**Background**

Builders of CNC machines buy their feed-axis drives complete. They need an AC servo motor with a pinion on its shaft, a holding brake, a resolver for the drive and an encoder for the machine control. We make it in small batches, and they bolt it into their own machines.

**Goals**

- 6 N m rated at 1,500 rpm, about 940 W; 18 N m peak.
- Hold 6 N m with the supply off.
- Cogging below 2 % of rated torque.
- Bearings that last 20,000 h at rated torque.
- The control's encoder can be changed on site without opening the motor or resetting the drive's feedback.
- Works cost of at most 700 euros, with tooling spread over five years.

**Constraints**

- Volume: 400 a year.
- Mounting: pilot and bolt circle of IEC F165, 130 j6 and 165 mm, with four 11 mm holes. The machine's pad is 140 mm square, and only the motor's top may stand out past it.
- Room: 270 mm behind the mounting face, 50 mm before it, 105 mm above the axis, mating plugs excluded. Mass up to 11 kg.
- Pinion: module 1.5, 20 teeth, 20 degrees, profile shift 0.3. The machine's gear is 14 mm wide, centred 34 mm before the mounting face.
- Supply: a 400 V three-phase drive, 8 A peak; 24 V for the brake. The drive reads a two-pole resolver at 7 V, 10 kHz, and a winding temperature contact.
- Control: 5 V, 2,048 pulses a turn on two channels, with index.
- Cables end in M23 plugs: one with 8 poles, two with 12.
- Environment: 0 to 40 °C, oil mist and chips, IP54. The outside must wipe clean. There is no fan or coolant supply.

**Design reasoning**

**1. What the pinion asks of the motor**

The output is 6 N m × 157 rad/s = 942 W. The pinion's pitch radius is 15 mm, so its teeth carry 400 N at rated torque and 1,200 N at peak. With the 20 degree tooth angle, the peak force on the shaft is 1,200 / cos 20° = 1,277 N. It acts 34 mm in front of the mounting face and sizes the shaft and front bearing.

**2. A short, wide stack with strong magnets**

The stator is 114 mm outside, with a 68 mm bore and a 50 mm stack. Rated torque needs a shear of 6 / (2π × 0.034² × 0.05) = 16.5 kPa at the bore, which suits a self-cooled magnet motor.

- A 90 mm stator in the same proportions needs about 80 mm of stack. That uses up the 270 mm of room and takes 160 sheets instead of 100.
- Ferrite magnets give about a third of the flux. The stack would grow to 150 mm and the motor to 340 mm behind the face.

So the rotor has neodymium magnets, 5 mm thick, on a six-sided core. Glass tape bands them and leaves a 0.6 mm gap. Nine coils of 130 turns fill 18 slots. I estimate 2.2 A rated and 7 A peak when hot, inside the drive's 8 A.

**3. Cogging is reduced by turning the packs**

Straight magnets would pull towards all the slots at once. The core is therefore four packs of 25 sheets, each turned 5 degrees from the last, which spreads the magnets over one 20 degree slot pitch. Skewed magnets would do the same but cost more. Two keyways in one stamping, used either way up, give all four angles.

**4. A square body with round corners**

The body is 125 mm across its flats, with corners on a 141 mm circle.

- A full square would reach 88 mm from the axis and cover the mounting bolts, which sit at 82.5 mm. The rounded corners stay 2 mm clear of the bolts' spot faces.
- A round 125 mm tube leaves 5.5 mm of wall, too little for tie rods. A round 141 mm tube is wider than the pad.

Four M5 tie rods in the corners clamp flange, stator housing and rear shield with 2.5 kN each. Aluminium keeps the mass down: the body pieces weigh about 3.3 kg, and in cast iron they would add over 5 kg and break the 11 kg limit.

**5. Heat leaves through a shrink fit and the flange**

The housing is 0.2 mm tight on the stack. At 120 °C it loses 114 × 100 × 11.4e-6 = 0.13 mm and is still 0.07 mm tight, so the heat path stays closed if the tolerances of bore and stack, yet to be set, take less than that. Fins would cool better but hold chips, so the outside is smooth. Its 0.08 m² sheds about 0.08 × 10 × 60 = 48 W at 60 K over the room. Copper loss may reach 100 W, so the machine's face must take the rest, plus the brake's 15 W and the iron loss. The buyer must say whether it can.

**6. One bearing holds the shaft, the other floats**

The front 6204 is held both ways by shoulders and circlips. The rear 6203 floats against a wave washer, because the body grows about 0.07 mm more than the shaft between the bearings when 60 K warmer.

The pinion overhangs the front bearing by 51 mm and the bearings are 105 mm apart. At rated torque the front one carries 426 × 156 / 105 = 633 N. With a rating of 12.7 kN, (12,700 / 633)³ is 8,100 million turns, or 90,000 h. Ball bearings are enough, and roller bearings aren't needed.

The 42CrMo4 shaft is 19 mm thick in its front circlip groove. The peak there is 1,277 N × 44 mm / 673 mm³ = 83 MPa, before the notch's effect. Fatigue in the groove isn't shown; it must be worked out with the notch factor before release.

**7. A pinion that can be changed**

Teeth cut into the shaft would be 33.9 mm across, and the 20 mm front bearing couldn't pass them. The pinion is therefore a separate piece in case-hardened 16MnCr5, pressed on a 19 × 40 mm shaft end.

A keyway under the teeth would leave 1.3 mm of rim. The key sits behind them instead, in a slotted hub. It carries 18 N m / 9.5 mm = 1,900 N, or 54 MPa on its side. A separate collar presses the key down and lets the hob run out. An M6 screw holds the pinion endways.

**8. Brake and resolver inside, encoder outside**

- A bought spring-applied brake of 8 N m sits on the rear shield and closes when its 24 V fails.
- The resolver sits in the rear housing's web. Its key lines up with the core's, which sets it to the magnets; slots in its flange allow the fine setting.
- An encoder under the cover would mean opening the sealed motor to change it. It rides outside on a 10 mm stub, on its own bearings. With its guard ring off, two set screws and two foot screws release it.
- The encoder's socket leans 32 degrees. Upright, its plug would run between the two top plugs, only 17 mm from each one's axis. Leaning, it passes the nearer axis at 29 mm.
- The 12 mm gap between cover and encoder would hold chips and let fingers and rags reach the turning shaft. A guard ring in two halves closes it, held on the cover by four M3 screws. It stays at least 0.7 mm clear of the encoder and its flexure, which remain free, and its halves draw off sideways.

**9. Leads and seals**

The top sockets are wired to four keyed connectors under the cover. Phase and thermal leads pass the rear shield in two bushed holes. A bimetal switch on the winding opens at 140 °C. Plain polyester film in the slots is good for about 130 °C, below the switch's 140 °C, so a long overload could short the 400 V winding to the earthed housing. Liners and wedges are therefore of aramid-polyester laminate, good for 155 °C, which costs more. Before release, overloads need a test: long ones, and 18 N m from hot, when the winding heats faster than the switch. O-rings seal the body's spigots and the sockets, and lip seals close both shaft exits. The body's end faces stay bare under the clamping force and carry the earth.

Five threaded holes, three in the flange's edge and two for jacking off the cover, would hold chips. Set screws close them. Silicone, which isn't in the model yet, is to fill their recesses and those of the other screws behind the mounting face flush, and picks out for service.

**Making 400 a year**

- Flange, rear shield, rear housing: sand-cast A356, machined. Die-casting tools at perhaps 40,000 euros each would add 60 euros to each of 2,000 motors. Sand asks for 2 degrees of draft and rounded roots.
- Stator housing: extruded 6063 with the tie-rod channels in the profile.
- Cover: turned and milled from 6061 bar.
- Guard ring: turned from 6061, drilled and slit in two.
- Laminations: stamped. Laser cutting at half a euro a sheet would cost 100 euros a motor.
- Shaft and pinion: turned, with ground fits; the pinion is hobbed.
- Bought: brake, resolver, magnets, bearings, seals, sockets, connectors.

**Assembly**

1. Wind the stator and shrink the housing over it.
2. Press rings, key and core packs on the shaft; bond and band the magnets; balance; press on the rear bearing.
3. Stand the shaft on its rear end. Press on the flange with its bearing, then fit circlip, seal, key and pinion. No pressing force passes the balls.
4. Turn it over, lower the stator over the rotor, fit the shield and tighten the tie rods.
5. Add brake, rear housing and resolver; plug in the leads; set the resolver; close the cover.
6. Slide on the finished encoder and fasten it. Screw on the guard ring's halves and fill the screws' recesses with silicone.

For service, with encoder and cover off, three plugs and four screws free the rear housing from the brake with the resolver still set.

**Check against the brief**

- 6 N m at 1,500 rpm, 18 N m peak, 8 A: to be tested. The continuous rating depends on a metal machine face.
- Holding 6 N m: met, 8 N m.
- Cogging below 2 %: to be tested; estimated under 1 %.
- 20,000 h: met for the main bearings' fatigue life; grease and seals to be tested. The encoder bearings' life, under preload and the stub's run-out, has still to be calculated.
- 0 to 40 °C: not shown. A body 60 K over a 40 °C room is at 100 °C, the limit of the NBR lip seals; they must change to FKM.
- Encoder change: met, eight screws: four for the guard ring and four for the encoder.
- Flange, pilot, bolt circle, pad: met in size, with 140 mm square, 130 mm, and four 11 mm holes on 165 mm. The pilot's j6 has yet to be specified.
- Room: met, with 240 of 270 mm behind, 45.3 of 50 mm before and 94.8 of 105 mm above.
- Mass: 9.5 kg estimated, to be weighed.
- Pinion, supply, signals and plugs: met by design, with a 16 mm face centred at 34 mm, 24 V brake, two-pole 7 V resolver, 1,024 lines doubled to 2,048 pulses, and M23 sockets of 8, 12 and 12 poles.
- IP54: to be tested. The encoder relies on its bearings' own seals.
- Wipes clean: not yet. The body's sides have no fins and the open screw holes are plugged, but the silicone is missing and the guard ring's gaps let in oil and fine chips.
- Cost: not costed. Parts, labour and tooling must be priced against the 700 euros before release. Sand castings, the extrusion and the single rotor stamping serve it.

Trade-offs I accept, unless marked open:

- The 40 mm collar is taller than the teeth and leaves 1 mm beside the machine's gear. Open: the buyer must say how far that gear can shift endways.
- Changing the front seal means pulling the pinion.
- Only 1 mm of wall stands outside each bolt's spot face at the flange's corners.
- The encoder's flexure is stiff in one radial direction, so the stub must run true.
- The guard ring's gaps of 0.6 and 0.7 mm stop fingers and rags, but not oil and the finest chips. It has to come off now and then for cleaning. This is open too: the gaps need seals, or the buyer's leave.

design.py (build123d, millimetres) builds the pieces and their assembly, and ends with product, the parts list, where each made piece names the folder of its shop programs. Its other words: bodies: what moves as one, the first standing still; joins: how the copies of a body hold; joints: a tree, each at 0 in the pose drawn; cables: drawn only; order: each copy with the way it comes from, and how far; show: about six seconds of the product at work; stands: false if it is held, hung or bolted down; mounted: what a wall, door or bench holds; yearly: how many are made in a year; spec: the ratings, loads, sizes and flows of such a product; drives: what moves each axis; tools: tool points with their payload. Part 1 of 3:

FILE: design.py
"""AC servo motor, 6 N m at 1500 rpm, with holding brake, resolver, outer encoder and pinion.

Pieces are built about z, the shaft's axis, which runs from the flange to the rear; y points to the top sockets.
Names that end in _Z are measured from the flange's mounting face. Profiles are (diameter, z) or (diameter, z, chamfer).
"""

import math

from build123d import *


# ---- Body
BODY_FLATS, BODY_D = 125, 141  # the corners are arcs about the axis, which clear the mounting bolts
FLANGE_T, HOUSING_L, SHIELD_T, REAR_L, COVER_T = 11, 112.5, 10, 55.5, 7
SHIELD_Z = FLANGE_T + HOUSING_L
REAR_Z = SHIELD_Z + SHIELD_T
COVER_Z = REAR_Z + REAR_L
END_Z = COVER_Z + COVER_T
SEAM, LEAD_IN = 0.4, 0.6  # chamfers at the seams, and on bores and spigots
SEAT_D, FRONT_SEAT_D = 114, 112  # bores that take the spigots and the stator
SPIGOT_L, SPIGOT_BORE, SPIGOT_PLAY, SEAT_DEPTH = 6, 105, 0.1, 6.5
CORD, GLAND_W, GLAND_DEPTH, GLAND_AT = 1.5, 2, 1.15, 2  # O-ring, its groove, and the land before it
CORNER_PCD, REAR_SCREW_ANGLE = 128, 56  # tie rods, and the M4 screws of rear housing and cover
TIE_L, TIE_IN, TIE_THREAD, NUT_ROOM, NUT_POCKET = 137, 7, 8.2, 10.8, 8.5  # four M5 tie rods with washers and nuts, 2.5 kN each
TIE_CHANNEL = 7  # as extruded, with room for the profile's tolerance and twist
REAR_SCREW_SINK, COVER_SCREW_SINK, COVER_THREAD = 13, 4.2, 11
JACK_ANGLE = 34  # two M4 holes in the cover, in which its own screws push it off its O-ring; set screws close them until then
DOWEL_D, DOWEL_R, DOWEL_ANGLE = 3, 62, 20  # clocks each piece of the body to the next
DOWEL_SEAT, DOWEL_IN, DOWEL_HOLE, DOWEL_ROOM = 2.98, 6, 3.2, 4.5  # reamed seat and pressed length; the mating hole and its depth
VOID_R, VOID_W, VOID_FROM, VOID_TO = 63.5, 6, 9, 15  # channels in the extrusion, either side of a tie rod
DRAFT, CAST_R, ROOT_R = 2, 3, 2  # as-cast faces

# ---- Screws: pitch and clearance hole
PITCH = {2.5: 0.45, 3: 0.5, 4: 0.7, 5: 0.8, 6: 1}
CLEAR = {2.5: 2.9, 3: 3.4, 4: 4.5, 5: 5.5}
HEAD_ROOM = 8  # counterbore for an M4 head

# ---- Flange: bolt circle and pilot of IEC 60072 F165
FLANGE_FLATS, FLANGE_D = 140, 186
PILOT_D, PILOT_L = 130, 3.5
BOLT_PCD, BOLT_HOLE, BOLT_SPOT, BOLT_SPOT_DEPTH = 165, 11, 19, 2  # the spot faces take an M10 head on an ISO 7092 washer
BOLT_EDGE = 0.4  # chamfer on the spot faces' rims and on both mouths of the bolt holes
SIDE_PITCH, SIDE_THREAD, PLUG_THREAD, PLUG_SINK = 30, 10, 8, 0.8  # two M6 holes in the edge and an M5 one between them, all plugged
SIDE_MOUTH = 7  # the M6 holes are countersunk
FLANGE_HUB_D, FLANGE_HUB_Z, FLANGE_DISH_D, FLANGE_WEB = 60, 30, 102, 7
RIBS, RIB_T = 6, 5

# ---- Bearings (bore, outside, width, inner ring's outside) and lip seals (shaft, outside, width)
FRONT_BEARING, REAR_BEARING, ENCODER_BEARING = (20, 47, 14, 28.6), (17, 40, 12, 24.4), (15, 24, 5, 17.9)
FRONT_BEARING_Z, REAR_BEARING_Z = 10, 116
FRONT_SEAL, REAR_SEAL = (20, 35, 7), (10, 22, 7)
FRONT_SEAL_Z, SEAL_SHOULDER_D, COVER_LIP, COVER_LIP_D = 1, 31, 1, 16
WAVE_OD, WAVE_ID, WAVE_T, WAVE_HIGH = 39.6, 33.2, 0.5, 1.9  # 3.55 free, 70 N as fitted
# Circlips, DIN 472 and 471: groove diameter and width, thickness, ring's width, lug, plier hole, gap
BORE_CLIP = (49.5, 1.85, 1.75, 4.4, 6.4, 2.5, 7.3)
FRONT_CLIP = (19, 1.3, 1.2, 2.6, 4, 2, 3.6)
HUB_CLIP = (14.3, 1.1, 1, 2.2, 3.6, 1.7, 3.3)
BORE_CLIP_Z = FRONT_BEARING_Z + FRONT_BEARING[2]
FRONT_CLIP_Z = FRONT_BEARING_Z - FRONT_CLIP[2]

# ---- Stator: 18 slots, 6 poles
SHEET, SHEETS, STACK_Z = 0.5, 100, 42
STACK_L = SHEET * SHEETS
STATOR_SHRINK = 0.2  # the aluminium housing goes on at 180 C; at 120 C it is still 0.07 tight and holds 300 N m
STATOR_D, STATOR_BORE = SEAT_D + STATOR_SHRINK, 68
STACK_MIDDLE = STACK_Z + STACK_L / 2
SLOTS, TOOTH, SLOT_MOUTH, SLOT_FROM, SLOT_TO, SLOT_R, TIP_R = 18, 6.2, 2.5, 35.2, 49, 2, 0.3
SLOT_PITCH = 360 / SLOTS
FILM, LINER_OVER = 0.25, 4  # liners and wedges stand this far out of the stack
WEDGE_LAP, WEDGE_R = 3, 0.6  # the wedge is a U whose legs lie inside the liner's
TAPE_T, TAPE_OVER = 0.25, 3  # a cuff of paper is folded round each tier of end turns, and stands proud of it
HEAD_FROM, HEAD_TO, HEAD_T, HEAD_SPAN, HEAD_R = LINER_OVER + TAPE_T, 21, 4.8, 70, 10  # end turns, measured from the stack
HEAD_RADII = {phase: 38 + k * (HEAD_T + 2 * TAPE_T) for k, phase in enumerate("UVW")}  # each phase's end turns lie in a tier of their own
COIL_ANGLES = {"U": 0, "V": 40, "W": 80}
HEAD_END_Z = STACK_Z + STACK_L + HEAD_TO
SWITCH_L, SWITCH_W, SWITCH_T, SWITCH_R = 13.5, 5.4, 2.4, 42.8  # stands on edge on the end turns of V
SWITCH_CAP_T, SWITCH_CAP_L = 0.5, 20  # two layers, which reach 6 over its leads: reinforced insulation against the winding

# ---- Rotor
POLES, CORE_FLATS, CORE_BORE, CORE_R, CORE_HOLE, CORE_PCD = 6, 56, 24, 2, 8, 41
CORE_KEY = (8, 7, 45, 4, 3.3)  # DIN 6885 A: width, height, length, depth in the shaft and in the hub
CORE_KEYWAY_W, CORE_KEYWAY_R = CORE_KEY[0] + 0.1, 0.4
# Core and magnets are skewed by one slot pitch in four packs, which brings cogging under 1 % of the rated torque.
# One stamping serves all four: it has two keyways, off its corners by a half step and by one and a half, and goes on either way up.
PACKS = 4
PACK_SHEETS, PACK_L, SKEW_STEP = SHEETS // PACKS, STACK_L / PACKS, SLOT_PITCH / PACKS
SKEWS = [(k - (PACKS - 1) / 2) * SKEW_STEP for k in range(PACKS)]
CORE_KEYWAY_TURNS = (SKEW_STEP / 2, 360 / POLES + 3 * SKEW_STEP / 2)
MAGNET_W, MAGNET_L, MAGNET_D, GLUE = 29, PACK_L - 0.2, 66.1, 0.05
BAND_D = 66.8
RING_D, RING_T, RING_BORE = 64, 5, CORE_BORE - 0.03  # still tight when hot
CORE_SEAT_SPARE = 3.6  # the rear ring is pressed up to the core, whatever length its sheets add up to

# ---- Rear shield, from its front seating face
SHIELD_WEB, SHIELD_HUB_D, SHIELD_HUB_FRONT, SHIELD_LIP_D = 7, 54, -9, 32
LEAD_HOLE, LEAD_Y, BUSH_WALL = 10, 43.8, 1

# ---- Brake, from its mounting face on the shield
BRAKE_D, BRAKE_BORE, BRAKE_BODY_L, BRAKE_PCD, BRAKE_GAP = 84, 34, 18, 72, 0.3
BRAKE_COIL, BRAKE_OUTLET = (42, 60, 13), (5, 135, 9)  # bore, outside, depth; diameter, angle, height
ARMATURE_T, DISC_T, DISC_D, PLATE_T, SLEEVE_D = 4, 5, 62, 3, 7
BRAKE_SPRING = (5, 0.9, 12)  # outside, wire, fitted length; 15.5 free, 73 N each
HUB_Z, HUB_L, HUB_BORE, HUB_ROOT, HUB_TIP, HUB_TEETH = 146, 16, 15, 26, 30, 18
HUB_KEY = (5, 5, 12, 3, 2.3)  # DIN 6885 A

# ---- Rear housing, from its front face, and resolver
ROOM_D, ROOM_TOP, WEB_AT, WEB_T, WINDOW_FROM = 109, 52, 34, 5, 35
BOSS_D, BOSS_TOP, WEB_RIB_H, WEB_RIB_ANGLES = 55, 44, 3.5, (210, 270, 330)
EARTH_R, EARTH_ANGLE, EARTH_BOSS_D, EARTH_TURN = 43, WEB_RIB_ANGLES[0], 12, 125
RESOLVER_Z, RESOLVER_L, RESOLVER_D, RESOLVER_ROTOR_D, RESOLVER_BORE = 165, 16, 37, 20, 12
RESOLVER_FLANGE_D, RESOLVER_FLANGE_T, RESOLVER_PCD = 54, 2.5, 46
RESOLVER_KEY = (4, 4, 10, 2.5, 1.8)  # DIN 6885 A, in line with the core's key: it clocks the resolver to the magnets
LOCK_WASHER_BORE, LOCK_WASHER_T, NUT_D, NUT_T = 13, 1, 18, 3

# ---- Connectors under the cover, tied to the web either side of the window; no plug fits another's connector
CONNECTORS = {"Phase": (-1, 3, 2), "Brake": (-1, 3, 1), "Resolver": (1, 2.5, 3), "Thermal": (1, 2.5, 1)}  # side, pitch, columns of two contacts
CONNECTOR_ANGLE, CONNECTOR_R, CONNECTOR_MOUTH = 30, 33, 4.5
CONNECTOR_L, CONNECTOR_RIM, CONNECTOR_WALL, PLUG_L, PLUG_NOSE, PLUG_PLAY = 17, 0.85, 0.6, 8, 6, 0.1
LATCH_W, LATCH_T, LATCH_GAP, CATCH_AT, CATCH_H = 2.4, 0.8, 1, 4, 0.7
STRAP_W, STRAP_T, STRAP_HEAD, STRAP_HOLE, STRAP_AT = 2.5, 1, (4.5, 4.5, 3.5), 3.3, -8

# ---- Shaft: drive end 19 k6 x 40 to IEC 60072, rear stub 10
DRIVE_D, DRIVE_L, STUB_D, STUB_Z, SHAFT_END_Z = 19, 40, 10, 186.5, 217
COLLAR_SEAT_D, REAR_NECK_D, BRAKE_NECK_D, RELIEF_D, RELIEF_W = 28, 22, 16.8, 10.6, 2
SHRINK, BEARING_FIT, DRIVE_FIT, SLIP, BOND = 0.04, 0.01, 0.01, 0.03, 0.02  # on the diameter
KEY_FIT = 0.03  # the keyways are P9
FLAT_DEPTH, FLAT_L = 0.5, 6  # for the encoder's set screw
CENTRE_D = 2.5  # mouth of the rear centre hole
END_M, END_THREAD, END_DRILL, END_MOUTH = 6, 16, 21, 9.6  # centre DIN 332 D M6, which takes the pinion's screw
DRIVE_KEY, DRIVE_KEY_Z = (6, 6, 20, 3.5, 2.8), -14  # DIN 6885 A; it ends behind the teeth, whose rim is too thin for a keyway

# ---- Pinion: 20 degree involute
MODULE, TEETH, SHIFT, BACKLASH, FACE_W, PINION_L = 1.5, 20, 0.3, 0.08, 16, 41.5
PINION_TIP_D = MODULE * (TEETH + 2 + 2 * SHIFT)
PINION_WEB, END_HOLE = 2, 6.6  # the bore's floor stops on the shaft's end face
PINION_Z = -DRIVE_L - PINION_WEB
PINION_HUB_D, UNDERCUT_R, UNDERCUT = 26, 1, 0.3  # a round relief lets the grinding wheel run out
BORE_RELIEF_D, BORE_RELIEF_W, BORE_RELIEF_R = 19.4, 2.5, 0.8  # the same in the bore
KEY_SLOT_FROM = DRIVE_KEY_Z - DRIVE_KEY[2] / 2 - 0.5 - PINION_Z  # the hub is slotted for the key
COLLAR_D, COLLAR_L = 40, 12  # a piece of its own, so that the hob can run out
COLLAR_SCREW_M = 5  # the collar slides over the slot, and its set screw bears on the key
PINION_TURN = 12

# ---- Sockets: M23 x 1, screws on a 19.8 square
SOCKET_Z, SOCKET_X, SOCKET_SCREWS, SOCKET_HOLE, SOCKET_THREAD = 165.5, 17, 19.8, 16, 6
M23, BASE_W, BASE_T, NECK_D, NECK_TOP = 23, 25.5, 3, 22, 6.5
ELBOW_D, ELBOW_BORE, ELBOW_H, ELBOW_L = 24, 19, 20, 27.5
CAP_FROM, CAP_L, CAP_BOSS_D, CAP_BOSS_AT = 26.5, 23.5, 8.5, (9.5, 25)
CAP_PROUD, CAP_FLAT, CAP_LINE_AT, CAP_LINE = 0.6, 0.3, 2.5, 0.3  # a flat along the cap's crown, and a fine seam across it
BARREL_IN, BARREL_THREAD, BARREL_L, NOSE_D = 8, 7, 13, 21.8
INSERT_D, INSERT_L, PIN_L, PIN_TAIL = 17, 9, 18, 2
STRAIGHT_W, STRAIGHT_T, STRAIGHT_H, STRAIGHT_THREAD, STRAIGHT_INSERT_AT = 25, 2.5, 23.5, (10.5, 21.5), 6
POWER_PINS = {"U": (2.2, -4), "V": (-2.2, 4), "W": (2.2, 4), "earth": (-2.2, -4)}
BRAKE_PINS = [(-6.2, 1.6), (-6.2, -1.6), (6.2, 1.6), (6.2, -1.6)]  # two are spare
SIGNAL_RINGS = ((6, 9), (2.2, 3))  # radius and count of the pins

ENCODER_D, ENCODER_Z, ENCODER_L, ENCODER_LEAN = 58, 211, 29, 32
PAD_W, PAD_H, PAD_Z, PAD_THREAD = 26, 33.5, 226, 5.5
ENCODER_BORE, POST_PCD, LOW_POST, HIGH_POST, POST_THREAD = 52, 43, 10, 8, 6.6
CARRIER_Z, CARRIER_T, CARRIER_L, CARRIER_HUB_D, CARRIER_GLAND_AT = 208, 9, 13, 30, 5
LAND_AT, LAND_L, LAND_D = 5.5, 2, 21.5  # between the two bearings
SLEEVE_Z, CLAMP_D, CLAMP_L, SLEEVE_SHOULDER_D, SET_SCREW_Z = 198, 22, 8, 17.5, 202
DISC_HUB_D, DISC_HUB_NOSE, DISC_HUB_T, CODE_D, CODE_BORE, CODE_T = 28, 1, 2.5, 34, 20, 1  # the disc runs 1 under the sensor
BOARD_D, BOARD_T, BOARD_FLAT, BOARD_HOLE, SENSOR_AT, HEADER_AT = 50, 1.6, 17, 3.2, (0, -14), (0, 12.5)
FLEX_T, FLEX_R, FLEX_OD, FLEX_ID, FLEX_W, FLEX_CORNER_R = 0.4, 1.6, 52, 30, 20, 2
FLEX_LEG, FLEX_HOLE, FLEX_TIP, FLEX_SLOT, FLEX_THREAD = 35.5, 43, 48, 8, 5.5
FLEX_H = CARRIER_Z - END_Z
ENCODER_BEARING_ZS = (CARRIER_Z + LAND_AT - ENCODER_BEARING[2], CARRIER_Z + LAND_AT + LAND_L)
DISC_HUB_Z = ENCODER_BEARING_ZS[1] + ENCODER_BEARING[2]
DISC_HUB_L = DISC_HUB_NOSE + DISC_HUB_T + CODE_T
SLEEVE_L = DISC_HUB_Z + DISC_HUB_L - SLEEVE_Z
BOARD_Z = CARRIER_Z + CARRIER_T + LOW_POST
ENCODER_DEPTH = BOARD_Z + BOARD_T + HIGH_POST - ENCODER_Z
CSK_D = 6.8  # ISO 10642 M3

# ---- Guard ring round the gap before the encoder: two halves on the cover, clear of encoder and flexure
GUARD_BORE, GUARD_D, GUARD_EYE, GUARD_T, GUARD_SLIT = 100, 103, 54, 1.5, 0.6
GUARD_BRIM_D, GUARD_BRIM_T, GUARD_PCD = 119, 3, 110.6
GUARD_L = ENCODER_Z - 0.7 - END_Z

UP = (Align.CENTER, Align.CENTER, Align.MIN)
DOWN = (Align.CENTER, Align.CENTER, Align.MAX)


def polar(r, angle):
    return r * math.cos(math.radians(angle)), r * math.sin(math.radians(angle))


def circle_of(pcd, count, start=0):
    return [polar(pcd / 2, start + k * 360 / count) for k in range(count)]


# ---- Hole patterns
BOLTS = circle_of(BOLT_PCD, 4, 45)
TIES = COVER_SCREWS = circle_of(CORNER_PCD, 4, 45)
REAR_SCREWS = circle_of(CORNER_PCD, 4, REAR_SCREW_ANGLE)
DOWEL = polar(DOWEL_R, DOWEL_ANGLE)
JACK_HOLES = circle_of(CORNER_PCD, 2, JACK_ANGLE)
BRAKE_SCREWS, BRAKE_SLEEVES, BRAKE_SPRINGS = circle_of(BRAKE_PCD, 3), circle_of(BRAKE_PCD, 3, 60), circle_of(BRAKE_PCD, 6, 30)
RESOLVER_SCREWS = circle_of(RESOLVER_PCD, 3, 30)
LEAD_HOLES = [(-SOCKET_X, LEAD_Y), (SOCKET_X, LEAD_Y)]
EARTH = polar(EARTH_R, EARTH_ANGLE)
SOCKET_CORNERS = [(a * SOCKET_SCREWS / 2, b * SOCKET_SCREWS / 2) for a in (-1, 1) for b in (-1, 1)]
SIGNAL_PINS = [spot for r, count in SIGNAL_RINGS for spot in circle_of(2 * r, count, 90)]
POSTS, FLEX_SCREWS = circle_of(POST_PCD, 3, 30), circle_of(POST_PCD, 3, 90)
FLEX_FEET = circle_of(2 * FLEX_HOLE, 2, ENCODER_LEAN)
GUARD_SCREWS = circle_of(GUARD_PCD, 4, 60)


def on_web(side, out, along):
    """A spot by the connectors of one side: out from the axis, and along them toward the window."""
    (x, y), (dx, dy) = polar(out, CONNECTOR_ANGLE), polar(along, CONNECTOR_ANGLE + 90)
    return side * (x + dx), y + dy


def connector_size(name):
    _, pitch, columns = CONNECTORS[name]
    return columns * pitch + CONNECTOR_RIM, 2 * pitch + CONNECTOR_RIM


BUNDLES = {side: [name for name, (on, *_) in CONNECTORS.items() if on == side] for side in (-1, 1)}
BUNDLE_W = {side: sum(connector_size(name)[0] for name in names) for side, names in BUNDLES.items()}
STRAP_HOLES = [on_web(side, CONNECTOR_R + out, STRAP_AT) for side in BUNDLES for out in (-STRAP_T / 2, BUNDLE_W[side] + STRAP_T / 2)]


def chamfered(profile):
    """The profile's points, with each corner that names a chamfer cut off."""
    points = []
    for k, (d, z, *size) in enumerate(profile):
        if not size:
            points.append((d, z))
            continue
        for other in (profile[k - 1], profile[(k + 1) % len(profile)]):
            share = size[0] / math.hypot((other[0] - d) / 2, other[1] - z)
            points.append((d + (other[0] - d) * share, z + (other[1] - z) * share))
    return points


def half_section(profile):
    """The face that, revolved about z, gives the profile."""
    return Face(Wire.make_polygon([(d / 2, 0, z) for d, z in chamfered(profile)]))


def ring_section(bore, outside, length, edge=0.3, z=0):
    return half_section([(bore, z, edge), (outside, z, edge), (outside, z + length, edge), (bore, z + length, edge)])


def body_outline(flats=BODY_FLATS, d=BODY_D, z=0):
    with BuildSketch(Plane.XY.offset(z)) as outline:
        Rectangle(flats, flats)
        Circle(d / 2, mode=Mode.INTERSECT)
    return outline.sketch


def gland_section(d, z):
    """An O-ring's groove in a spigot of diameter d, from z on."""
    floor = d - 2 * GLAND_DEPTH
    return half_section([(floor, z), (d + 1, z), (d + 1, z + GLAND_W), (floor, z + GLAND_W)])


def drill_depth(m, thread):
    """Depth of the tap drill's full diameter under a blind thread."""
    return thread + 1.5 * PITCH[m] + 0.1


def tapped(m, thread):
    """A blind tapped hole at each of the current locations."""
    CounterBoreHole((m - PITCH[m]) / 2, m / 2, thread, drill_depth(m, thread))


def on_face(z, spots, facing=1):
    """Places for holes in a face at z that looks to the rear (1) or to the front (-1)."""
    return Locations(*[Plane((x, y, z), z_dir=(0, 0, facing)).location for x, y in spots])


def cast_pocket(inner_d, outer_d, floor, depth):
    """One drafted pocket between two ribs, opening toward +z, about the x axis."""
    with BuildPart() as pocket:
        with BuildSketch(Plane.XY.offset(floor)) as sector:
            Circle(outer_d / 2)
            Circle(inner_d / 2, mode=Mode.SUBTRACT)
            apex = RIB_T / 2 / math.sin(math.pi / RIBS)
            x, y = polar(outer_d, 180 / RIBS)
            Polygon((apex, 0), (apex + x, -y), (apex + x, y), align=None, mode=Mode.INTERSECT)
            fillet(sector.vertices(), CAST_R + 1)
        extrude(amount=depth, taper=-DRAFT)
        fillet(pocket.edges().group_by(Axis.Z)[0], CAST_R)
    return pocket.part


def lean(depth):
    """What draft adds to a diameter over that depth."""
    return 2 * depth * math.tan(math.radians(DRAFT))


# ================================================================ Body

FLANGE_FRONT_BORE = [(FRONT_SEAL[1], -PILOT_L, 1), (FRONT_SEAL[1], FRONT_SEAL_Z + FRONT_SEAL[2]), (SEAL_SHOULDER_D, FRONT_SEAL_Z + FRONT_SEAL[2])]
FLANGE_REAR_BORE = [(SEAL_SHOULDER_D, FRONT_BEARING_Z - 1), (FRONT_BEARING[1] - 7, FRONT_BEARING_Z - 1), (FRONT_BEARING[1] - 7, FRONT_BEARING_Z), (FRONT_BEARING[1], FRONT_BEARING_Z), (FRONT_BEARING[1], FLANGE_HUB_Z, LEAD_IN)]
FLANGE_SPIGOT_Z = FLANGE_T + SPIGOT_L
BORE_GROOVE_Z = BORE_CLIP_Z + BORE_CLIP[2] - BORE_CLIP[1]


def flange_dish():
    """What the sand takes from the flange's back: the room round the hub and the pockets between the ribs."""
    top = FLANGE_HUB_Z + 10
    with BuildPart() as dish:
        revolve(half_section([(FLANGE_HUB_D, FLANGE_T), (FLANGE_DISH_D, FLANGE_T), (FLANGE_DISH_D + lean(top - FLANGE_T), top), (FLANGE_HUB_D - lean(top - FLANGE_T), top)]), Axis.Z)
        floor = FLANGE_WEB - PILOT_L
        with PolarLocations(0, RIBS):
            add(cast_pocket(FLANGE_HUB_D + 2, FLANGE_DISH_D - 2, floor, FLANGE_T - floor))
    return dish.part


def make_flange():
    spigot = FRONT_SEAT_D - SPIGOT_PLAY
    with BuildPart() as flange:
        extrude(body_outline(FLANGE_FLATS, FLANGE_D), FLANGE_T)
        chamfer(flange.edges().filter_by(Plane.XY), SEAM)
        revolve(half_section([(0, -PILOT_L), (PILOT_D, -PILOT_L, LEAD_IN), (PILOT_D, 0), (0, 0)]), Axis.Z)
        revolve(half_section([(0, FLANGE_T), (spigot, FLANGE_T), (spigot, FLANGE_SPIGOT_Z, LEAD_IN), (0, FLANGE_SPIGOT_Z)]), Axis.Z)
        Cylinder(FLANGE_HUB_D / 2 + 1, FLANGE_HUB_Z, align=UP)
        add(flange_dish(), mode=Mode.SUBTRACT)
        revolve(gland_section(FRONT_SEAT_D, FLANGE_T + GLAND_AT), Axis.Z, mode=Mode.SUBTRACT)
        revolve(half_section([(0, -PILOT_L), (FLANGE_HUB_D, -PILOT_L - 1), (FLANGE_HUB_D, -PILOT_L), *FLANGE_FRONT_BORE, *FLANGE_REAR_BORE, (FLANGE_HUB_D, FLANGE_HUB_Z), (0, FLANGE_HUB_Z + 1)]), Axis.Z, mode=Mode.SUBTRACT)
        with Locations((0, 0, BORE_GROOVE_Z)):
            Cylinder(BORE_CLIP[0] / 2, BORE_CLIP[1], align=UP, mode=Mode.SUBTRACT)
        with on_face(FLANGE_T, BOLTS):
            CounterBoreHole(BOLT_HOLE / 2, BOLT_SPOT / 2, BOLT_SPOT_DEPTH)
        mouths, spot_faces = flange.edges(Select.LAST).filter_by(GeomType.CIRCLE).group_by(SortBy.RADIUS)
        chamfer(mouths + spot_faces.group_by(Axis.Z)[-1], BOLT_EDGE)
        with on_face(FLANGE_T, TIES):
            tapped(5, TIE_THREAD)
        with on_face(FLANGE_T, [DOWEL]):
            Hole(DOWEL_SEAT / 2, DOWEL_IN + 1)
        edge = Plane((-FLANGE_FLATS / 2, 0, FLANGE_T / 2), x_dir=(0, 1, 0), z_dir=(-1, 0, 0))
        with Locations(edge):
            tapped(5, PLUG_THREAD)
            with GridLocations(SIDE_PITCH, 0, 2, 1):
                tapped(6, SIDE_THREAD)
                CounterSinkHole(6 / 2, SIDE_MOUTH / 2, 1, 90)
    return flange.part


HOUSING_BORE = [(FRONT_SEAT_D, 0, LEAD_IN), (FRONT_SEAT_D, STACK_Z - FLANGE_T), (SEAT_D, STACK_Z - FLANGE_T), (SEAT_D, HOUSING_L, LEAD_IN)]


def bore_section(bore, length):
    """What a through bore takes out of a piece that runs from z = 0 to length, with its mouths' chamfers."""
    return half_section([(0, -1), (BODY_FLATS - 3, -1), (BODY_FLATS - 3, 0), *bore, (BODY_FLATS - 3, length), (BODY_FLATS - 3, length + 1), (0, length + 1)])


def housing_section():
    """The extrusion, without its bore."""
    with BuildSketch() as section:
        add(body_outline())
        with Locations(*TIES):
            Circle(TIE_CHANNEL / 2, mode=Mode.SUBTRACT)
        for corner in range(45, 360, 90):
            for side in (-1, 1):
                SlotArc(Edge.make_three_point_arc(*[polar(VOID_R, corner + side * a) for a in (VOID_FROM, (VOID_FROM + VOID_TO) / 2, VOID_TO)]), VOID_W, mode=Mode.SUBTRACT)
    return section.sketch


def make_stator_housing():
    with BuildPart() as housing:
        extrude(housing_section(), HOUSING_L)
        chamfer([edge for face in housing.faces().filter_by(Axis.Z) for edge in face.outer_wire().edges()], SEAM)
        revolve(bore_section(HOUSING_BORE, HOUSING_L), Axis.Z, mode=Mode.SUBTRACT)
        for z, facing in ((0, -1), (HOUSING_L, 1)):
            with on_face(z, [DOWEL], facing):
                Hole(DOWEL_HOLE / 2, DOWEL_IN)
    return housing.part


SHIELD_SEAT_END = REAR_BEARING_Z + REAR_BEARING[2] + WAVE_HIGH - SHIELD_Z
SHIELD_BORE = [(REAR_BEARING[1], SHIELD_HUB_FRONT, LEAD_IN), (REAR_BEARING[1], SHIELD_SEAT_END), (SHIELD_LIP_D, SHIELD_SEAT_END), (SHIELD_LIP_D, SHIELD_T)]


def shield_dish():
    """What the sand takes from the shield's front: the room for the end turns and the pockets between the ribs."""
    floor, ribs, top = SHIELD_WEB - SHIELD_T, 1, -SHIELD_HUB_FRONT + 10  # built face up, then turned over
    with BuildPart() as dish:
        revolve(half_section([(SHIELD_HUB_D, ribs), (SPIGOT_BORE, ribs), (SPIGOT_BORE + lean(top - ribs), top), (SHIELD_HUB_D - lean(top - ribs), top)]), Axis.Z)
        with PolarLocations(0, RIBS):
            add(cast_pocket(SHIELD_HUB_D + 1, SPIGOT_BORE - 1, floor, ribs - floor))
        mirror(about=Plane.XY, mode=Mode.REPLACE)
    return dish.part


def make_rear_shield():
    spigot, back = SEAT_D - SPIGOT_PLAY, SHIELD_T + SPIGOT_L
    with BuildPart() as shield:
        extrude(body_outline(), SHIELD_T)
        chamfer(shield.edges().filter_by(Plane.XY), SEAM)
        revolve(half_section([(0, -SPIGOT_L), (spigot, -SPIGOT_L, LEAD_IN), (spigot, 0), (0, 0)]), Axis.Z)
        revolve(half_section([(SPIGOT_BORE, SHIELD_T), (spigot, SHIELD_T), (spigot, back, LEAD_IN), (SPIGOT_BORE, back)]), Axis.Z)
        Cylinder(SHIELD_HUB_D / 2 + 1, -SHIELD_HUB_FRONT, align=DOWN)
        add(shield_dish(), mode=Mode.SUBTRACT)
        for z in (-GLAND_AT - GLAND_W, SHIELD_T + GLAND_AT):
            revolve(gland_section(SEAT_D, z), Axis.Z, mode=Mode.SUBTRACT)
        revolve(half_section([(0, SHIELD_HUB_FRONT - 1), (SHIELD_HUB_D, SHIELD_HUB_FRONT), *SHIELD_BORE, (0, SHIELD_T)]), Axis.Z, mode=Mode.SUBTRACT)
        with on_face(SHIELD_T, TIES):
            Hole(CLEAR[5] / 2, SHIELD_T)
        with on_face(SHIELD_T, REAR_SCREWS + BRAKE_SCREWS):
            Hole(4 / 2, SHIELD_T)
        with on_face(SHIELD_T, [DOWEL]):
            Hole(DOWEL_SEAT / 2, SHIELD_T)
        with on_face(SHIELD_T, LEAD_HOLES):
            Hole(LEAD_HOLE / 2, SHIELD_T)
    return shield.part


def room_outline(z):
    """The rear housing's inside: round, with a thicker roof for the sockets' screws."""
    with BuildSketch(Plane.XY.offset(z)) as outline:
        Circle(ROOM_D / 2)
        with Locations((0, ROOM_TOP)):
            Rectangle(ROOM_D, ROOM_D, align=(Align.CENTER, Align.MIN), mode=Mode.SUBTRACT)
        fillet(outline.vertices().group_by(Axis.Y)[-1], 20)
    return outline.sketch


def rooted_section(top, height):
    """Half the section of a rib or boss that stands on z = 0, with its draft and its root radius."""
    root = top + 0.2 * height
    with BuildSketch(Plane.XZ) as section:
        Polygon((0, -1), (root + CAST_R, -1), (root + CAST_R, 0), (root, 0), (top, height), (0, height), align=None)
        fillet(section.vertices().sort_by_distance((root, 0, 0))[0], ROOT_R)
    return section.sketch


def web_rib():
    with BuildPart() as rib:
        extrude(rooted_section(RIB_T / 2 - 0.5, WEB_RIB_H), ROOM_D, dir=(0, 1, 0))
        mirror(about=Plane.YZ)
    return rib.part


def web_boss(d):
    with BuildPart() as boss:
        revolve(rooted_section(d / 2, BOSS_TOP - WEB_AT - WEB_T), Axis.Z)
    return boss.part


def rear_rooms():
    """What the sand takes from the rear housing: the brake's room, the resolver's room and the window between them."""
    floor, over = WEB_AT + WEB_T, 5
    with BuildPart() as front:
        extrude(room_outline(WEB_AT), WEB_AT + over, dir=(0, 0, -1), taper=-DRAFT)
        fillet(front.edges().group_by(Axis.Z)[-1], CAST_R)
    with BuildPart() as rooms:
        extrude(room_outline(floor), REAR_L + over - floor, taper=-DRAFT)
        fillet(rooms.edges().group_by(Axis.Z)[0], CAST_R)
        with Locations((0, 0, floor)):
            for angle in WEB_RIB_ANGLES:
                add(web_rib(), rotation=(0, 0, angle - 90), mode=Mode.SUBTRACT)
            for spot, d in (((0, 0), BOSS_D), (EARTH, EARTH_BOSS_D)):
                with Locations(spot):
                    add(web_boss(d), mode=Mode.SUBTRACT)
        with BuildSketch(Plane.XY.offset(WEB_AT - CAST_R - 1)) as window:
            Circle(ROOM_D / 2 - 1)
            with Locations((0, WINDOW_FROM)):
                Rectangle(ROOM_D, ROOM_TOP - 1 - WINDOW_FROM, align=(Align.CENTER, Align.MIN), mode=Mode.INTERSECT)
            fillet(window.vertices(), CAST_R + 1)
        extrude(amount=WEB_T + 2 * CAST_R + 2, taper=-DRAFT)
        add(front.part)
    return rooms.part


def socket_pad(x):
    """The plane on top of the rear housing where a socket stands, in that piece's coordinates."""
    return Plane((x, BODY_FLATS / 2, SOCKET_Z - REAR_Z), x_dir=(0, 0, 1), z_dir=(0, 1, 0))


def make_rear_housing():
    with BuildPart() as housing:
        extrude(body_outline(), REAR_L)
        chamfer(housing.edges().filter_by(Plane.XY), SEAM)
        add(rear_rooms(), mode=Mode.SUBTRACT)
        revolve(bore_section([(SEAT_D, 0, LEAD_IN), (SEAT_D, SEAT_DEPTH), (RESOLVER_D, SEAT_DEPTH), (RESOLVER_D, REAR_L - SEAT_DEPTH), (SEAT_D, REAR_L - SEAT_DEPTH), (SEAT_D, REAR_L, LEAD_IN)], REAR_L), Axis.Z, mode=Mode.SUBTRACT)
        with Locations((0, 0, BOSS_TOP)):
            CounterSinkHole(RESOLVER_D / 2, RESOLVER_D / 2 + LEAD_IN, 1, 90)
        with on_face(REAR_L, REAR_SCREWS):
            CounterBoreHole(CLEAR[4] / 2, HEAD_ROOM / 2, REAR_SCREW_SINK)
        with on_face(REAR_L, COVER_SCREWS):
            tapped(4, COVER_THREAD)
        with on_face(REAR_L, [DOWEL]):
            Hole(DOWEL_SEAT / 2, DOWEL_IN + 1)
        with on_face(0, [DOWEL], -1):
            Hole(DOWEL_HOLE / 2, DOWEL_IN)
        with on_face(0, TIES, -1):
            Hole(NUT_ROOM / 2, NUT_POCKET)
        with on_face(BOSS_TOP, RESOLVER_SCREWS):
            Hole(3 / 2, BOSS_TOP - WEB_AT)
        with on_face(BOSS_TOP, [EARTH]):
            Hole(4 / 2, BOSS_TOP - WEB_AT)
        with on_face(WEB_AT + WEB_T, STRAP_HOLES):
            Hole(STRAP_HOLE / 2, WEB_T)
        with Locations(socket_pad(-SOCKET_X), socket_pad(SOCKET_X)):
            CounterSinkHole(SOCKET_HOLE / 2, SOCKET_HOLE / 2 + SEAM, BODY_FLATS / 2 - LEAD_Y, 90)
            with Locations(*SOCKET_CORNERS):
                tapped(3, SOCKET_THREAD)
    return housing.part


COVER_INSIDE = COVER_T - COVER_LIP - REAR_SEAL[2] - 0.5
COVER_BORE = [(SPIGOT_BORE, -SPIGOT_L), (SPIGOT_BORE, COVER_INSIDE), (REAR_SEAL[1], COVER_INSIDE, LEAD_IN), (REAR_SEAL[1], COVER_T - COVER_LIP), (COVER_LIP_D, COVER_T - COVER_LIP), (COVER_LIP_D, COVER_T)]


def make_cover():
    spigot = SEAT_D - SPIGOT_PLAY
    with BuildPart() as cover:
        extrude(body_outline(), COVER_T)
        chamfer(cover.edges().filter_by(Plane.XY), SEAM)
        revolve(half_section([(0, -SPIGOT_L), (spigot, -SPIGOT_L, LEAD_IN), (spigot, 0), (0, 0)]), Axis.Z)
        revolve(gland_section(SEAT_D, -GLAND_AT - GLAND_W), Axis.Z, mode=Mode.SUBTRACT)
        revolve(half_section([(0, -SPIGOT_L), *COVER_BORE, (0, COVER_T)]), Axis.Z, mode=Mode.SUBTRACT)
        with on_face(COVER_T, COVER_SCREWS):
            CounterBoreHole(CLEAR[4] / 2, HEAD_ROOM / 2, COVER_SCREW_SINK, COVER_T)
        with on_face(COVER_T, JACK_HOLES):
            Hole(4 / 2, COVER_T)
        with on_face(COVER_T, FLEX_FEET + GUARD_SCREWS):
            tapped(3, FLEX_THREAD)
        with on_face(0, [DOWEL], -1):
            Hole(DOWEL_HOLE / 2, DOWEL_ROOM)
    return cover.part


# ================================================================ Stator


def slot_half_width(x, inset=0):
    """The teeth have parallel flanks, so a slot along x widens outward."""
    half = math.radians(SLOT_PITCH / 2)
    return x * math.tan(half) - (TOOTH / 2 + inset) / math.cos(half)


def slot_outline(start, inset=0):
    """A slot from x = start to its rounded bottom, inset from the iron."""
    end = SLOT_TO - inset
    with BuildSketch() as slot:
        Polygon(*[(x, side * slot_half_width(x, inset)) for x, side in ((start, -1), (end, -1), (end, 1), (start, 1))], align=None)
        fillet(slot.vertices().group_by(Axis.X)[-1], SLOT_R - inset)
    return slot.sketch


def make_stator_lamination():
    with BuildSketch() as slot:
        add(slot_outline(SLOT_FROM))
        fillet(slot.vertices().group_by(Axis.X)[0], TIP_R)
        with Locations((STATOR_BORE / 2, 0)):
            Rectangle(2 * SLOT_MOUTH, SLOT_MOUTH)
    with BuildPart() as lamination:
        with BuildSketch():
            Circle(STATOR_D / 2)
            Circle(STATOR_BORE / 2, mode=Mode.SUBTRACT)
            with PolarLocations(0, SLOTS, SLOT_PITCH / 2):
                add(slot.sketch, mode=Mode.SUBTRACT)
        extrude(amount=SHEET)
    return lamination.part


LINER_FROM, LINER_L = SLOT_FROM + TIP_R, STACK_L + 2 * LINER_OVER
WEDGE_FROM, WEDGE_TO = SLOT_FROM + GLUE, LINER_FROM + WEDGE_LAP


def make_slot_liner():
    with BuildPart() as liner:
        with BuildSketch():
            add(slot_outline(LINER_FROM, GLUE))
            add(slot_outline(SLOT_FROM, GLUE + FILM), mode=Mode.SUBTRACT)
        extrude(amount=LINER_L)
    return liner.part


def wedge_outline(inset):
    """The outside of the wedge, or with an inset of one film its inside."""
    start = WEDGE_FROM + inset
    with BuildSketch() as outline:
        Polygon(*[(x, side * slot_half_width(x, GLUE + FILM + inset)) for x, side in ((start, -1), (WEDGE_TO, -1), (WEDGE_TO, 1), (start, 1))], align=None)
        fillet(outline.vertices().group_by(Axis.X)[0], WEDGE_R - inset)
    return outline.sketch


def make_slot_wedge():
    with BuildPart() as wedge:
        with BuildSketch():
            add(wedge_outline(0))
            add(wedge_outline(FILM), mode=Mode.SUBTRACT)
        extrude(amount=LINER_L)
    return wedge.part


def coil_sides():
    """The room that liners and wedges leave in the two slots of a full-pitch coil about the x axis."""
    with BuildSketch() as side:
        add(slot_outline(WEDGE_TO, GLUE + FILM))
        add(wedge_outline(FILM))
    with BuildSketch() as sides:
        with PolarLocations(0, 2, -180 / POLES, 720 / POLES):
            add(side.sketch)
    return sides.sketch


def tier(phase, grow=0):
    """The ring in which a phase's end turns lie."""
    with BuildSketch() as ring:
        Circle(HEAD_RADII[phase] + HEAD_T / 2 + grow)
        Circle(HEAD_RADII[phase] - HEAD_T / 2 - grow, mode=Mode.SUBTRACT)
    return ring.sketch


def coil(phase):
    """One coil, centred on the stack and on the x axis: two slot sides and two end turns."""
    reach, sides = 2 * HEAD_RADII[phase], coil_sides()
    with BuildSketch() as span:
        add(tier(phase))
        Polygon((0, 0), polar(reach, -HEAD_SPAN / 2), polar(reach, HEAD_SPAN / 2), align=None, mode=Mode.INTERSECT)
    with BuildPart() as turns:
        extrude(Pos(0, 0, STACK_L / 2 + HEAD_FROM) * span.sketch, HEAD_TO - HEAD_FROM, dir=(0, 0, 1))
        fillet(turns.faces().sort_by(Axis.Z)[-1].edges().filter_by(GeomType.LINE), HEAD_R)
        extrude(sides, LINER_L / 2, dir=(0, 0, 1))
        extrude(sides & span.sketch, STACK_L / 2 + HEAD_FROM, dir=(0, 0, 1))
        mirror(about=Plane.XY)
    return turns.part


def make_coil_u():
    return coil("U")


def make_coil_v():
    return coil("V")


def make_coil_w():
    return coil("W")


def phase_tape(phase):
    """The cuff round a tier. Its fold lies on the liners' ends and covers the other phases' slots; only its own coils pass it."""
    with BuildPart() as cuff:
        extrude(tier(phase, TAPE_T), HEAD_TO + TAPE_OVER - LINER_OVER)
        extrude(Pos(0, 0, TAPE_T) * tier(phase), HEAD_TO, mode=Mode.SUBTRACT)
        with BuildSketch():
            with PolarLocations(0, POLES // 2):
                add(coil_sides() & tier(phase))
        extrude(amount=TAPE_T, mode=Mode.SUBTRACT)
    return cuff.part


def switch_section(grow=0):
    """Across the thermal switch, which lies along y with its leads at +y."""
    with BuildSketch(Plane((0, 0, 0), x_dir=(0, 0, 1), z_dir=(0, 1, 0))) as section:
        RectangleRounded(SWITCH_W + 2 * grow, SWITCH_T + 2 * grow, 0.5 + grow)
    return section.sketch


def make_thermal_switch():
    with BuildPart() as switch:
        extrude(switch_section(), SWITCH_L)
    return switch.part


def make_switch_cap():
    with BuildPart() as cap:
        extrude(Pos(0, -SWITCH_CAP_T) * switch_section(SWITCH_CAP_T), SWITCH_CAP_L)
        extrude(switch_section(), SWITCH_CAP_L, mode=Mode.SUBTRACT)
    return cap.part


# ================================================================ Rotor

CORE_FROM, CORE_TO = STACK_Z - RING_T, STACK_Z + STACK_L + RING_T
THREAD_Z = RESOLVER_Z + RESOLVER_L + LOCK_WASHER_T
KEYWAYS = {  # key, its seat's diameter, its middle
    "pinion": (DRIVE_KEY, DRIVE_D, DRIVE_KEY_Z),
    "core": (CORE_KEY, CORE_BORE, STACK_MIDDLE),
    "brake": (HUB_KEY, HUB_BORE, HUB_Z + HUB_L / 2),
    "resolver": (RESOLVER_KEY, RESOLVER_BORE, RESOLVER_Z + RESOLVER_L / 2),
}
HUB_CLIP_Z = HUB_Z + HUB_L
# Steps of the shaft from the front: diameter, the z where it ends, chamfer on the edge that leads into its part
SHAFT_STEPS = [
    (DRIVE_D + DRIVE_FIT, 0, 0.8),
    (FRONT_BEARING[0] + BEARING_FIT, BORE_CLIP_Z, 0.2),
    (COLLAR_SEAT_D, CORE_FROM, 0.3),
    (CORE_BORE + SHRINK, CORE_TO + CORE_SEAT_SPARE, LEAD_IN),
    (REAR_NECK_D, REAR_BEARING_Z, 0.3),
    (REAR_BEARING[0] + BEARING_FIT, REAR_BEARING_Z + REAR_BEARING[2] + 1, 0),
    (BRAKE_NECK_D, HUB_Z, 0.3),
    (HUB_BORE - SLIP, RESOLVER_Z, 0.3),
    (RESOLVER_BORE - SLIP, THREAD_Z - RELIEF_W, 0),
    (RESOLVER_BORE, STUB_Z, LEAD_IN),  # M12 x 1
    (STUB_D - SLIP, SHAFT_END_Z, 0.8),
]
SHAFT_GROOVES = [
    (FRONT_CLIP[0], FRONT_CLIP_Z, FRONT_CLIP[1]),
    (HUB_CLIP[0], HUB_CLIP_Z + HUB_CLIP[2] - HUB_CLIP[1], HUB_CLIP[1]),
    (RELIEF_D, THREAD_Z - RELIEF_W, RELIEF_W),
]


def shaft_profile():
    profile, start = [], -DRIVE_L
    for d, end, edge in SHAFT_STEPS:
        lead = (edge,) if edge else ()
        profile += [(d, start, *lead), (d, end)] if start < CORE_FROM else [(d, start), (d, end, *lead)]
        start = end
    return [(0, -DRIVE_L), *profile, (0, SHAFT_END_Z)]


def make_shaft():
    with BuildPart() as shaft:
        revolve(half_section(shaft_profile()), Axis.Z)
        for d, z, width in SHAFT_GROOVES:
            revolve(half_section([(d, z), (COLLAR_SEAT_D, z), (COLLAR_SEAT_D, z + width), (d, z + width)]), Axis.Z, mode=Mode.SUBTRACT)
        for z, facing, mouth in ((-DRIVE_L, -1, END_MOUTH), (SHAFT_END_Z, 1, CENTRE_D)):
            with on_face(z, [(0, 0)], -facing):
                Cone(mouth / 2, 0, mouth / 2 / math.tan(math.radians(30)), align=UP, mode=Mode.SUBTRACT)
        with on_face(-DRIVE_L, [(0, 0)], -1):
            CounterBoreHole((END_M - PITCH[END_M]) / 2, END_M / 2, END_THREAD, END_DRILL)
        for (width, height, length, depth, _), seat, z in KEYWAYS.values():
            with BuildSketch(Plane((0, seat / 2 - depth, z), x_dir=(0, 0, 1), z_dir=(0, 1, 0))):
                SlotOverall(length, width - KEY_FIT)
            extrude(amount=height, mode=Mode.SUBTRACT)
        with Locations((0, STUB_D / 2 - FLAT_DEPTH, SET_SCREW_Z)):
            Box(STUB_D, STUB_D, FLAT_L, align=(Align.CENTER, Align.MIN, Align.CENTER), mode=Mode.SUBTRACT)
    return shaft.part


def make_rotor_lamination():
    with BuildPart() as lamination:
        with BuildSketch() as outline:
            RegularPolygon(CORE_FLATS / 2, POLES, major_radius=False, rotation=180 / POLES)
            fillet(outline.vertices(), CORE_R)
            Circle(CORE_BORE / 2, mode=Mode.SUBTRACT)
            for turn in CORE_KEYWAY_TURNS:
                RectangleRounded(CORE_KEYWAY_W, CORE_BORE / 2 + CORE_KEY[4], CORE_KEYWAY_R, rotation=turn, align=(Align.CENTER, Align.MIN), mode=Mode.SUBTRACT)
            with PolarLocations(CORE_PCD / 2, POLES):
                Circle(CORE_HOLE / 2, mode=Mode.SUBTRACT)
        extrude(amount=SHEET)
    return lamination.part


def make_magnet():
    with BuildPart() as magnet:
        with BuildSketch():
            Circle(MAGNET_D / 2)
            with Locations((CORE_FLATS / 2 + GLUE, 0)):
                Rectangle(MAGNET_D, MAGNET_W, align=(Align.MIN, Align.CENTER), mode=Mode.INTERSECT)
        extrude(amount=MAGNET_L)
    return magnet.part


def tube(bore, outside, length):
    with BuildPart() as part:
        Cylinder(outside / 2, length, align=UP)
        Hole(bore / 2)
    return part.part


def make_band():
    return tube(MAGNET_D, BAND_D, STACK_L)


def make_balance_ring():
    with BuildPart() as ring:
        revolve(ring_section(RING_BORE, RING_D, RING_T, LEAD_IN), Axis.Z)
    return ring.part


PINION_OUTSIDE = [(PINION_TIP_D, 0, 0.3), (PINION_TIP_D, FACE_W, 0.3), (PINION_HUB_D - SLIP, FACE_W), (PINION_HUB_D - SLIP, PINION_L, LEAD_IN)]
PINION_BORE = [
    (DRIVE_D, PINION_L, 0.5), (DRIVE_D, PINION_WEB + BORE_RELIEF_W), (BORE_RELIEF_D, PINION_WEB + 2 * BORE_RELIEF_R), (BORE_RELIEF_D, PINION_WEB), (END_HOLE, PINION_WEB), (END_HOLE, 0),
]


def tooth_gap():
    """The gap between two involute teeth of 20 degrees, about the x axis."""
    pressure = math.radians(20)
    pitch_r = MODULE * TEETH / 2
    base_r, root_r, out_r = pitch_r * math.cos(pressure), pitch_r - MODULE * (1.25 - SHIFT), PINION_TIP_D / 2 + 0.3
    involute = lambda angle: math.tan(angle) - angle
    half_gap = (MODULE * (math.pi / 2 - 2 * SHIFT * math.tan(pressure)) + BACKLASH) / (2 * pitch_r) - involute(pressure)
    radii = [base_r + (out_r - base_r) * (k / 7) ** 1.5 for k in range(8)]
    flank = [polar(r, math.degrees(half_gap + involute(math.acos(min(base_r / r, 1))))) for r in radii]
    with BuildSketch() as gap:
        with BuildLine():
            for side in (-1, 1):
                Spline(*[(x, side * y) for x, y in flank])
            ThreePointArc(flank[0], (root_r, 0), (flank[0][0], -flank[0][1]))
            Line(flank[-1], (flank[-1][0], -flank[-1][1]))
        make_face()
    return gap.sketch


def make_pinion():
    with BuildPart() as pinion:
        with BuildSketch(Plane.XZ) as section:
            Polygon(*[(d / 2, z) for d, z in chamfered(PINION_OUTSIDE + PINION_BORE)], align=None)
            fillet(section.vertices().sort_by_distance((BORE_RELIEF_D / 2, PINION_WEB, 0))[0], BORE_RELIEF_R)
            with Locations((PINION_HUB_D / 2 + UNDERCUT_R, FACE_W)):
                Rectangle(2 * UNDERCUT_R, UNDERCUT_R, align=(Align.CENTER, Align.MIN))
            with Locations((PINION_HUB_D / 2 - UNDERCUT + 3 * UNDERCUT_R, FACE_W + UNDERCUT_R)):
                SlotOverall(6 * UNDERCUT_R, 2 * UNDERCUT_R, mode=Mode.SUBTRACT)
        revolve(axis=Axis.Z)
        with BuildSketch():
            with PolarLocations(0, TEETH, PINION_TURN + 180 / TEETH):
                add(tooth_gap())
        extrude(amount=FACE_W, mode=Mode.SUBTRACT)
        with BuildSketch(Plane((0, 0, PINION_L), x_dir=(0, 0, 1), z_dir=(0, 1, 0))):
            SlotOverall(2 * (PINION_L - KEY_SLOT_FROM), DRIVE_KEY[0])
        extrude(amount=PINION_HUB_D, mode=Mode.SUBTRACT)
    return pinion.part


COLLAR_Z = PINION_Z + FACE_W

def make_collar():
    with BuildPart() as collar:
        revolve(ring_section(PINION_HUB_D, COLLAR_D, COLLAR_L, LEAD_IN), Axis.Z)
        with Locations(Plane((0, COLLAR_D / 2, COLLAR_L / 2), z_dir=(0, 1, 0))):
            Hole(COLLAR_SCREW_M / 2, COLLAR_D / 2)
    return collar.part


# ================================================================ Brake, bought complete; drawn released, as when the motor runs

DISC_AT = BRAKE_BODY_L + ARMATURE_T + BRAKE_GAP / 2
SLEEVE_LONG = ARMATURE_T + DISC_T + BRAKE_GAP


def brake_outlet():
    d, angle, height = BRAKE_OUTLET
    return Plane((*polar(BRAKE_COIL[1] / 2 - 1, angle), height), z_dir=(*polar(1, angle), 0))


def make_brake_body():
    bore, outside, depth = BRAKE_COIL
    with BuildPart() as body:
        revolve(ring_section(BRAKE_BORE, BRAKE_D, BRAKE_BODY_L, 0.5), Axis.Z)
        with Locations((0, 0, BRAKE_BODY_L - depth)):
            add(tube(bore, outside, depth), mode=Mode.SUBTRACT)
        with on_face(BRAKE_BODY_L, BRAKE_SCREWS):
            Hole(CLEAR[4] / 2)
        with on_face(BRAKE_BODY_L, BRAKE_SPRINGS):
            Hole(BRAKE_SPRING[0] / 2 + 0.2, BRAKE_SPRING[2])
        with on_face(BRAKE_BODY_L, BRAKE_SLEEVES):
            Hole(4 / 2, 10)
        with Locations(brake_outlet()):
            Cylinder(BRAKE_OUTLET[0] / 2, BRAKE_D / 4, align=UP, mode=Mode.SUBTRACT)
    return body.part


OUTLET_R = BRAKE_D / 2 + 1


def make_brake_coil():
    bore, outside, depth = BRAKE_COIL
    with BuildPart() as potted:
        with Locations((0, 0, BRAKE_BODY_L - depth)):
            add(tube(bore, outside, depth - 0.5))
        with Locations(brake_outlet()):
            Cylinder(BRAKE_OUTLET[0] / 2, OUTLET_R - outside / 2 + 1, align=UP)
    return potted.part


def brake_plate(thickness, sleeve_hole):
    """A steel ring with notches that clear the mounting screws' heads."""
    with BuildPart() as plate:
        with BuildSketch():
            Circle(BRAKE_D / 2)
            Circle(BRAKE_BORE / 2, mode=Mode.SUBTRACT)
            with PolarLocations(BRAKE_D / 2, 3):
                SlotCenterToCenter(BRAKE_D - BRAKE_PCD, HEAD_ROOM, mode=Mode.SUBTRACT)
            with Locations(*BRAKE_SLEEVES):
                Circle(sleeve_hole / 2, mode=Mode.SUBTRACT)
        extrude(amount=thickness)
    return plate.part


def make_brake_armature():
    return brake_plate(ARMATURE_T, SLEEVE_D + 0.2)


def make_brake_plate():
    with BuildPart() as plate:
        add(brake_plate(PLATE_T, CLEAR[4]))
        with on_face(PLATE_T, BRAKE_SLEEVES):
            CounterSinkHole(CLEAR[4] / 2, 2.24 * 4 / 2, PLATE_T, 90)
    return plate.part


def make_brake_sleeve():
    return tube(4.2, SLEEVE_D, SLEEVE_LONG)


def make_brake_spring():
    outside, wire, length = BRAKE_SPRING
    return tube(outside - 2 * wire, outside, length)


def hub_teeth(play=0):
    step = 360 / HUB_TEETH
    flanks = ((HUB_ROOT, -0.32), (HUB_TIP, -0.14), (HUB_TIP, 0.14), (HUB_ROOT, 0.32))
    with BuildSketch() as teeth:
        Polygon(*[polar(d / 2 + play, (k + share) * step) for k in range(HUB_TEETH) for d, share in flanks], align=None)
    return teeth.sketch


def make_brake_hub():
    with BuildPart() as hub:
        extrude(hub_teeth(), HUB_L)
        revolve(bore_section([(HUB_BORE, 0, 0.5), (HUB_BORE, HUB_L, 0.5)], HUB_L), Axis.Z, mode=Mode.SUBTRACT)
        Box(HUB_KEY[0], HUB_BORE / 2 + HUB_KEY[4], HUB_L, align=(Align.CENTER, Align.MIN, Align.MIN), mode=Mode.SUBTRACT)
    return hub.part


def make_brake_disc():
    with BuildPart() as disc:
        Cylinder(DISC_D / 2, DISC_T, align=UP)
        extrude(hub_teeth(0.1), DISC_T, mode=Mode.SUBTRACT)
    return disc.part


# ================================================================ Resolver, bought: size 15, frameless

RESOLVER_FLANGE_AT = REAR_Z + BOSS_TOP - RESOLVER_Z


def make_resolver_stator():
    with BuildPart() as stator:
        revolve(ring_section(RESOLVER_ROTOR_D + 0.6, RESOLVER_D - SLIP, RESOLVER_L, 0.5), Axis.Z)
        with BuildSketch(Plane.XY.offset(RESOLVER_FLANGE_AT)):
            Circle(RESOLVER_FLANGE_D / 2)
            Circle(RESOLVER_D / 2 - 1, mode=Mode.SUBTRACT)
            for angle in (30, 150, 270):  # slots, for setting the null
                SlotArc(Edge.make_three_point_arc(*[polar(RESOLVER_PCD / 2, angle + a) for a in (-15, 0, 15)]), CLEAR[3], mode=Mode.SUBTRACT)
        extrude(amount=RESOLVER_FLANGE_T)
    return stator.part


def make_resolver_rotor():
    with BuildPart() as rotor:
        revolve(ring_section(RESOLVER_BORE, RESOLVER_ROTOR_D, RESOLVER_L, 0.4), Axis.Z)
        Box(RESOLVER_KEY[0], RESOLVER_BORE / 2 + RESOLVER_KEY[4], RESOLVER_L, align=(Align.CENTER, Align.MIN, Align.MIN), mode=Mode.SUBTRACT)
    return rotor.part


def make_lock_washer():
    return tube(LOCK_WASHER_BORE, NUT_D, LOCK_WASHER_T)


def make_ring_nut():
    with BuildPart() as nut:
        revolve(ring_section(RESOLVER_BORE, NUT_D, NUT_T), Axis.Z)
        with PolarLocations(NUT_D / 2, 4):
            Box(2.4, 2.5, NUT_T, align=UP, mode=Mode.SUBTRACT)
    return nut.part


# ================================================================ Encoder


ENCODER_TANGENT = polar(ENCODER_D / 2, math.degrees(math.atan2(PAD_H, PAD_W / 2) - math.acos(ENCODER_D / 2 / math.hypot(PAD_W / 2, PAD_H))))


def encoder_outline():
    """Round, with two flanks that run up to the socket's pad."""
    r, corner, tangent = ENCODER_D / 2, (PAD_W / 2, PAD_H), ENCODER_TANGENT
    with BuildSketch() as outline:
        with BuildLine():
            Polyline(tangent, corner, (-corner[0], corner[1]), (-tangent[0], tangent[1]))
            ThreePointArc((-tangent[0], tangent[1]), (0, -r), tangent)
        make_face()
    return outline.sketch


ENCODER_PAD = Plane((0, PAD_H, PAD_Z - ENCODER_Z), x_dir=(0, 0, 1), z_dir=(0, 1, 0))


def make_encoder_housing():
    with BuildPart() as housing:
        extrude(encoder_outline(), ENCODER_L, dir=(0, 0, 1))
        chamfer(housing.edges().group_by(Axis.Z)[-1], LEAD_IN)
        revolve(half_section([(0, 0), (ENCODER_BORE + 2 * LEAD_IN, 0), (ENCODER_BORE, LEAD_IN), (ENCODER_BORE, ENCODER_DEPTH), (0, ENCODER_DEPTH)]), Axis.Z, mode=Mode.SUBTRACT)
        with on_face(ENCODER_L, POSTS):
            CounterSinkHole(CLEAR[3] / 2, CSK_D / 2, ENCODER_L - ENCODER_DEPTH, 90)
        with Locations(ENCODER_PAD):
            Hole(SOCKET_HOLE / 2, PAD_H / 2)
            with Locations(*SOCKET_CORNERS):
                tapped(2.5, PAD_THREAD)
    return housing.part


CARRIER_OUTSIDE = [(ENCODER_BORE - 0.05, 0, 0.3), (ENCODER_BORE - 0.05, CARRIER_T, 0.5), (CARRIER_HUB_D, CARRIER_T), (CARRIER_HUB_D, CARRIER_L, 0.3)]
CARRIER_SEAT_D, SLEEVE_SEAT_D = ENCODER_BEARING[1] + BOND, ENCODER_BEARING[0] - BOND  # the bearings are bonded under preload
CARRIER_BORE = [(CARRIER_SEAT_D, CARRIER_L, 0.3), (CARRIER_SEAT_D, LAND_AT + LAND_L), (LAND_D, LAND_AT + LAND_L), (LAND_D, LAND_AT), (CARRIER_SEAT_D, LAND_AT), (CARRIER_SEAT_D, 0, 0.3)]
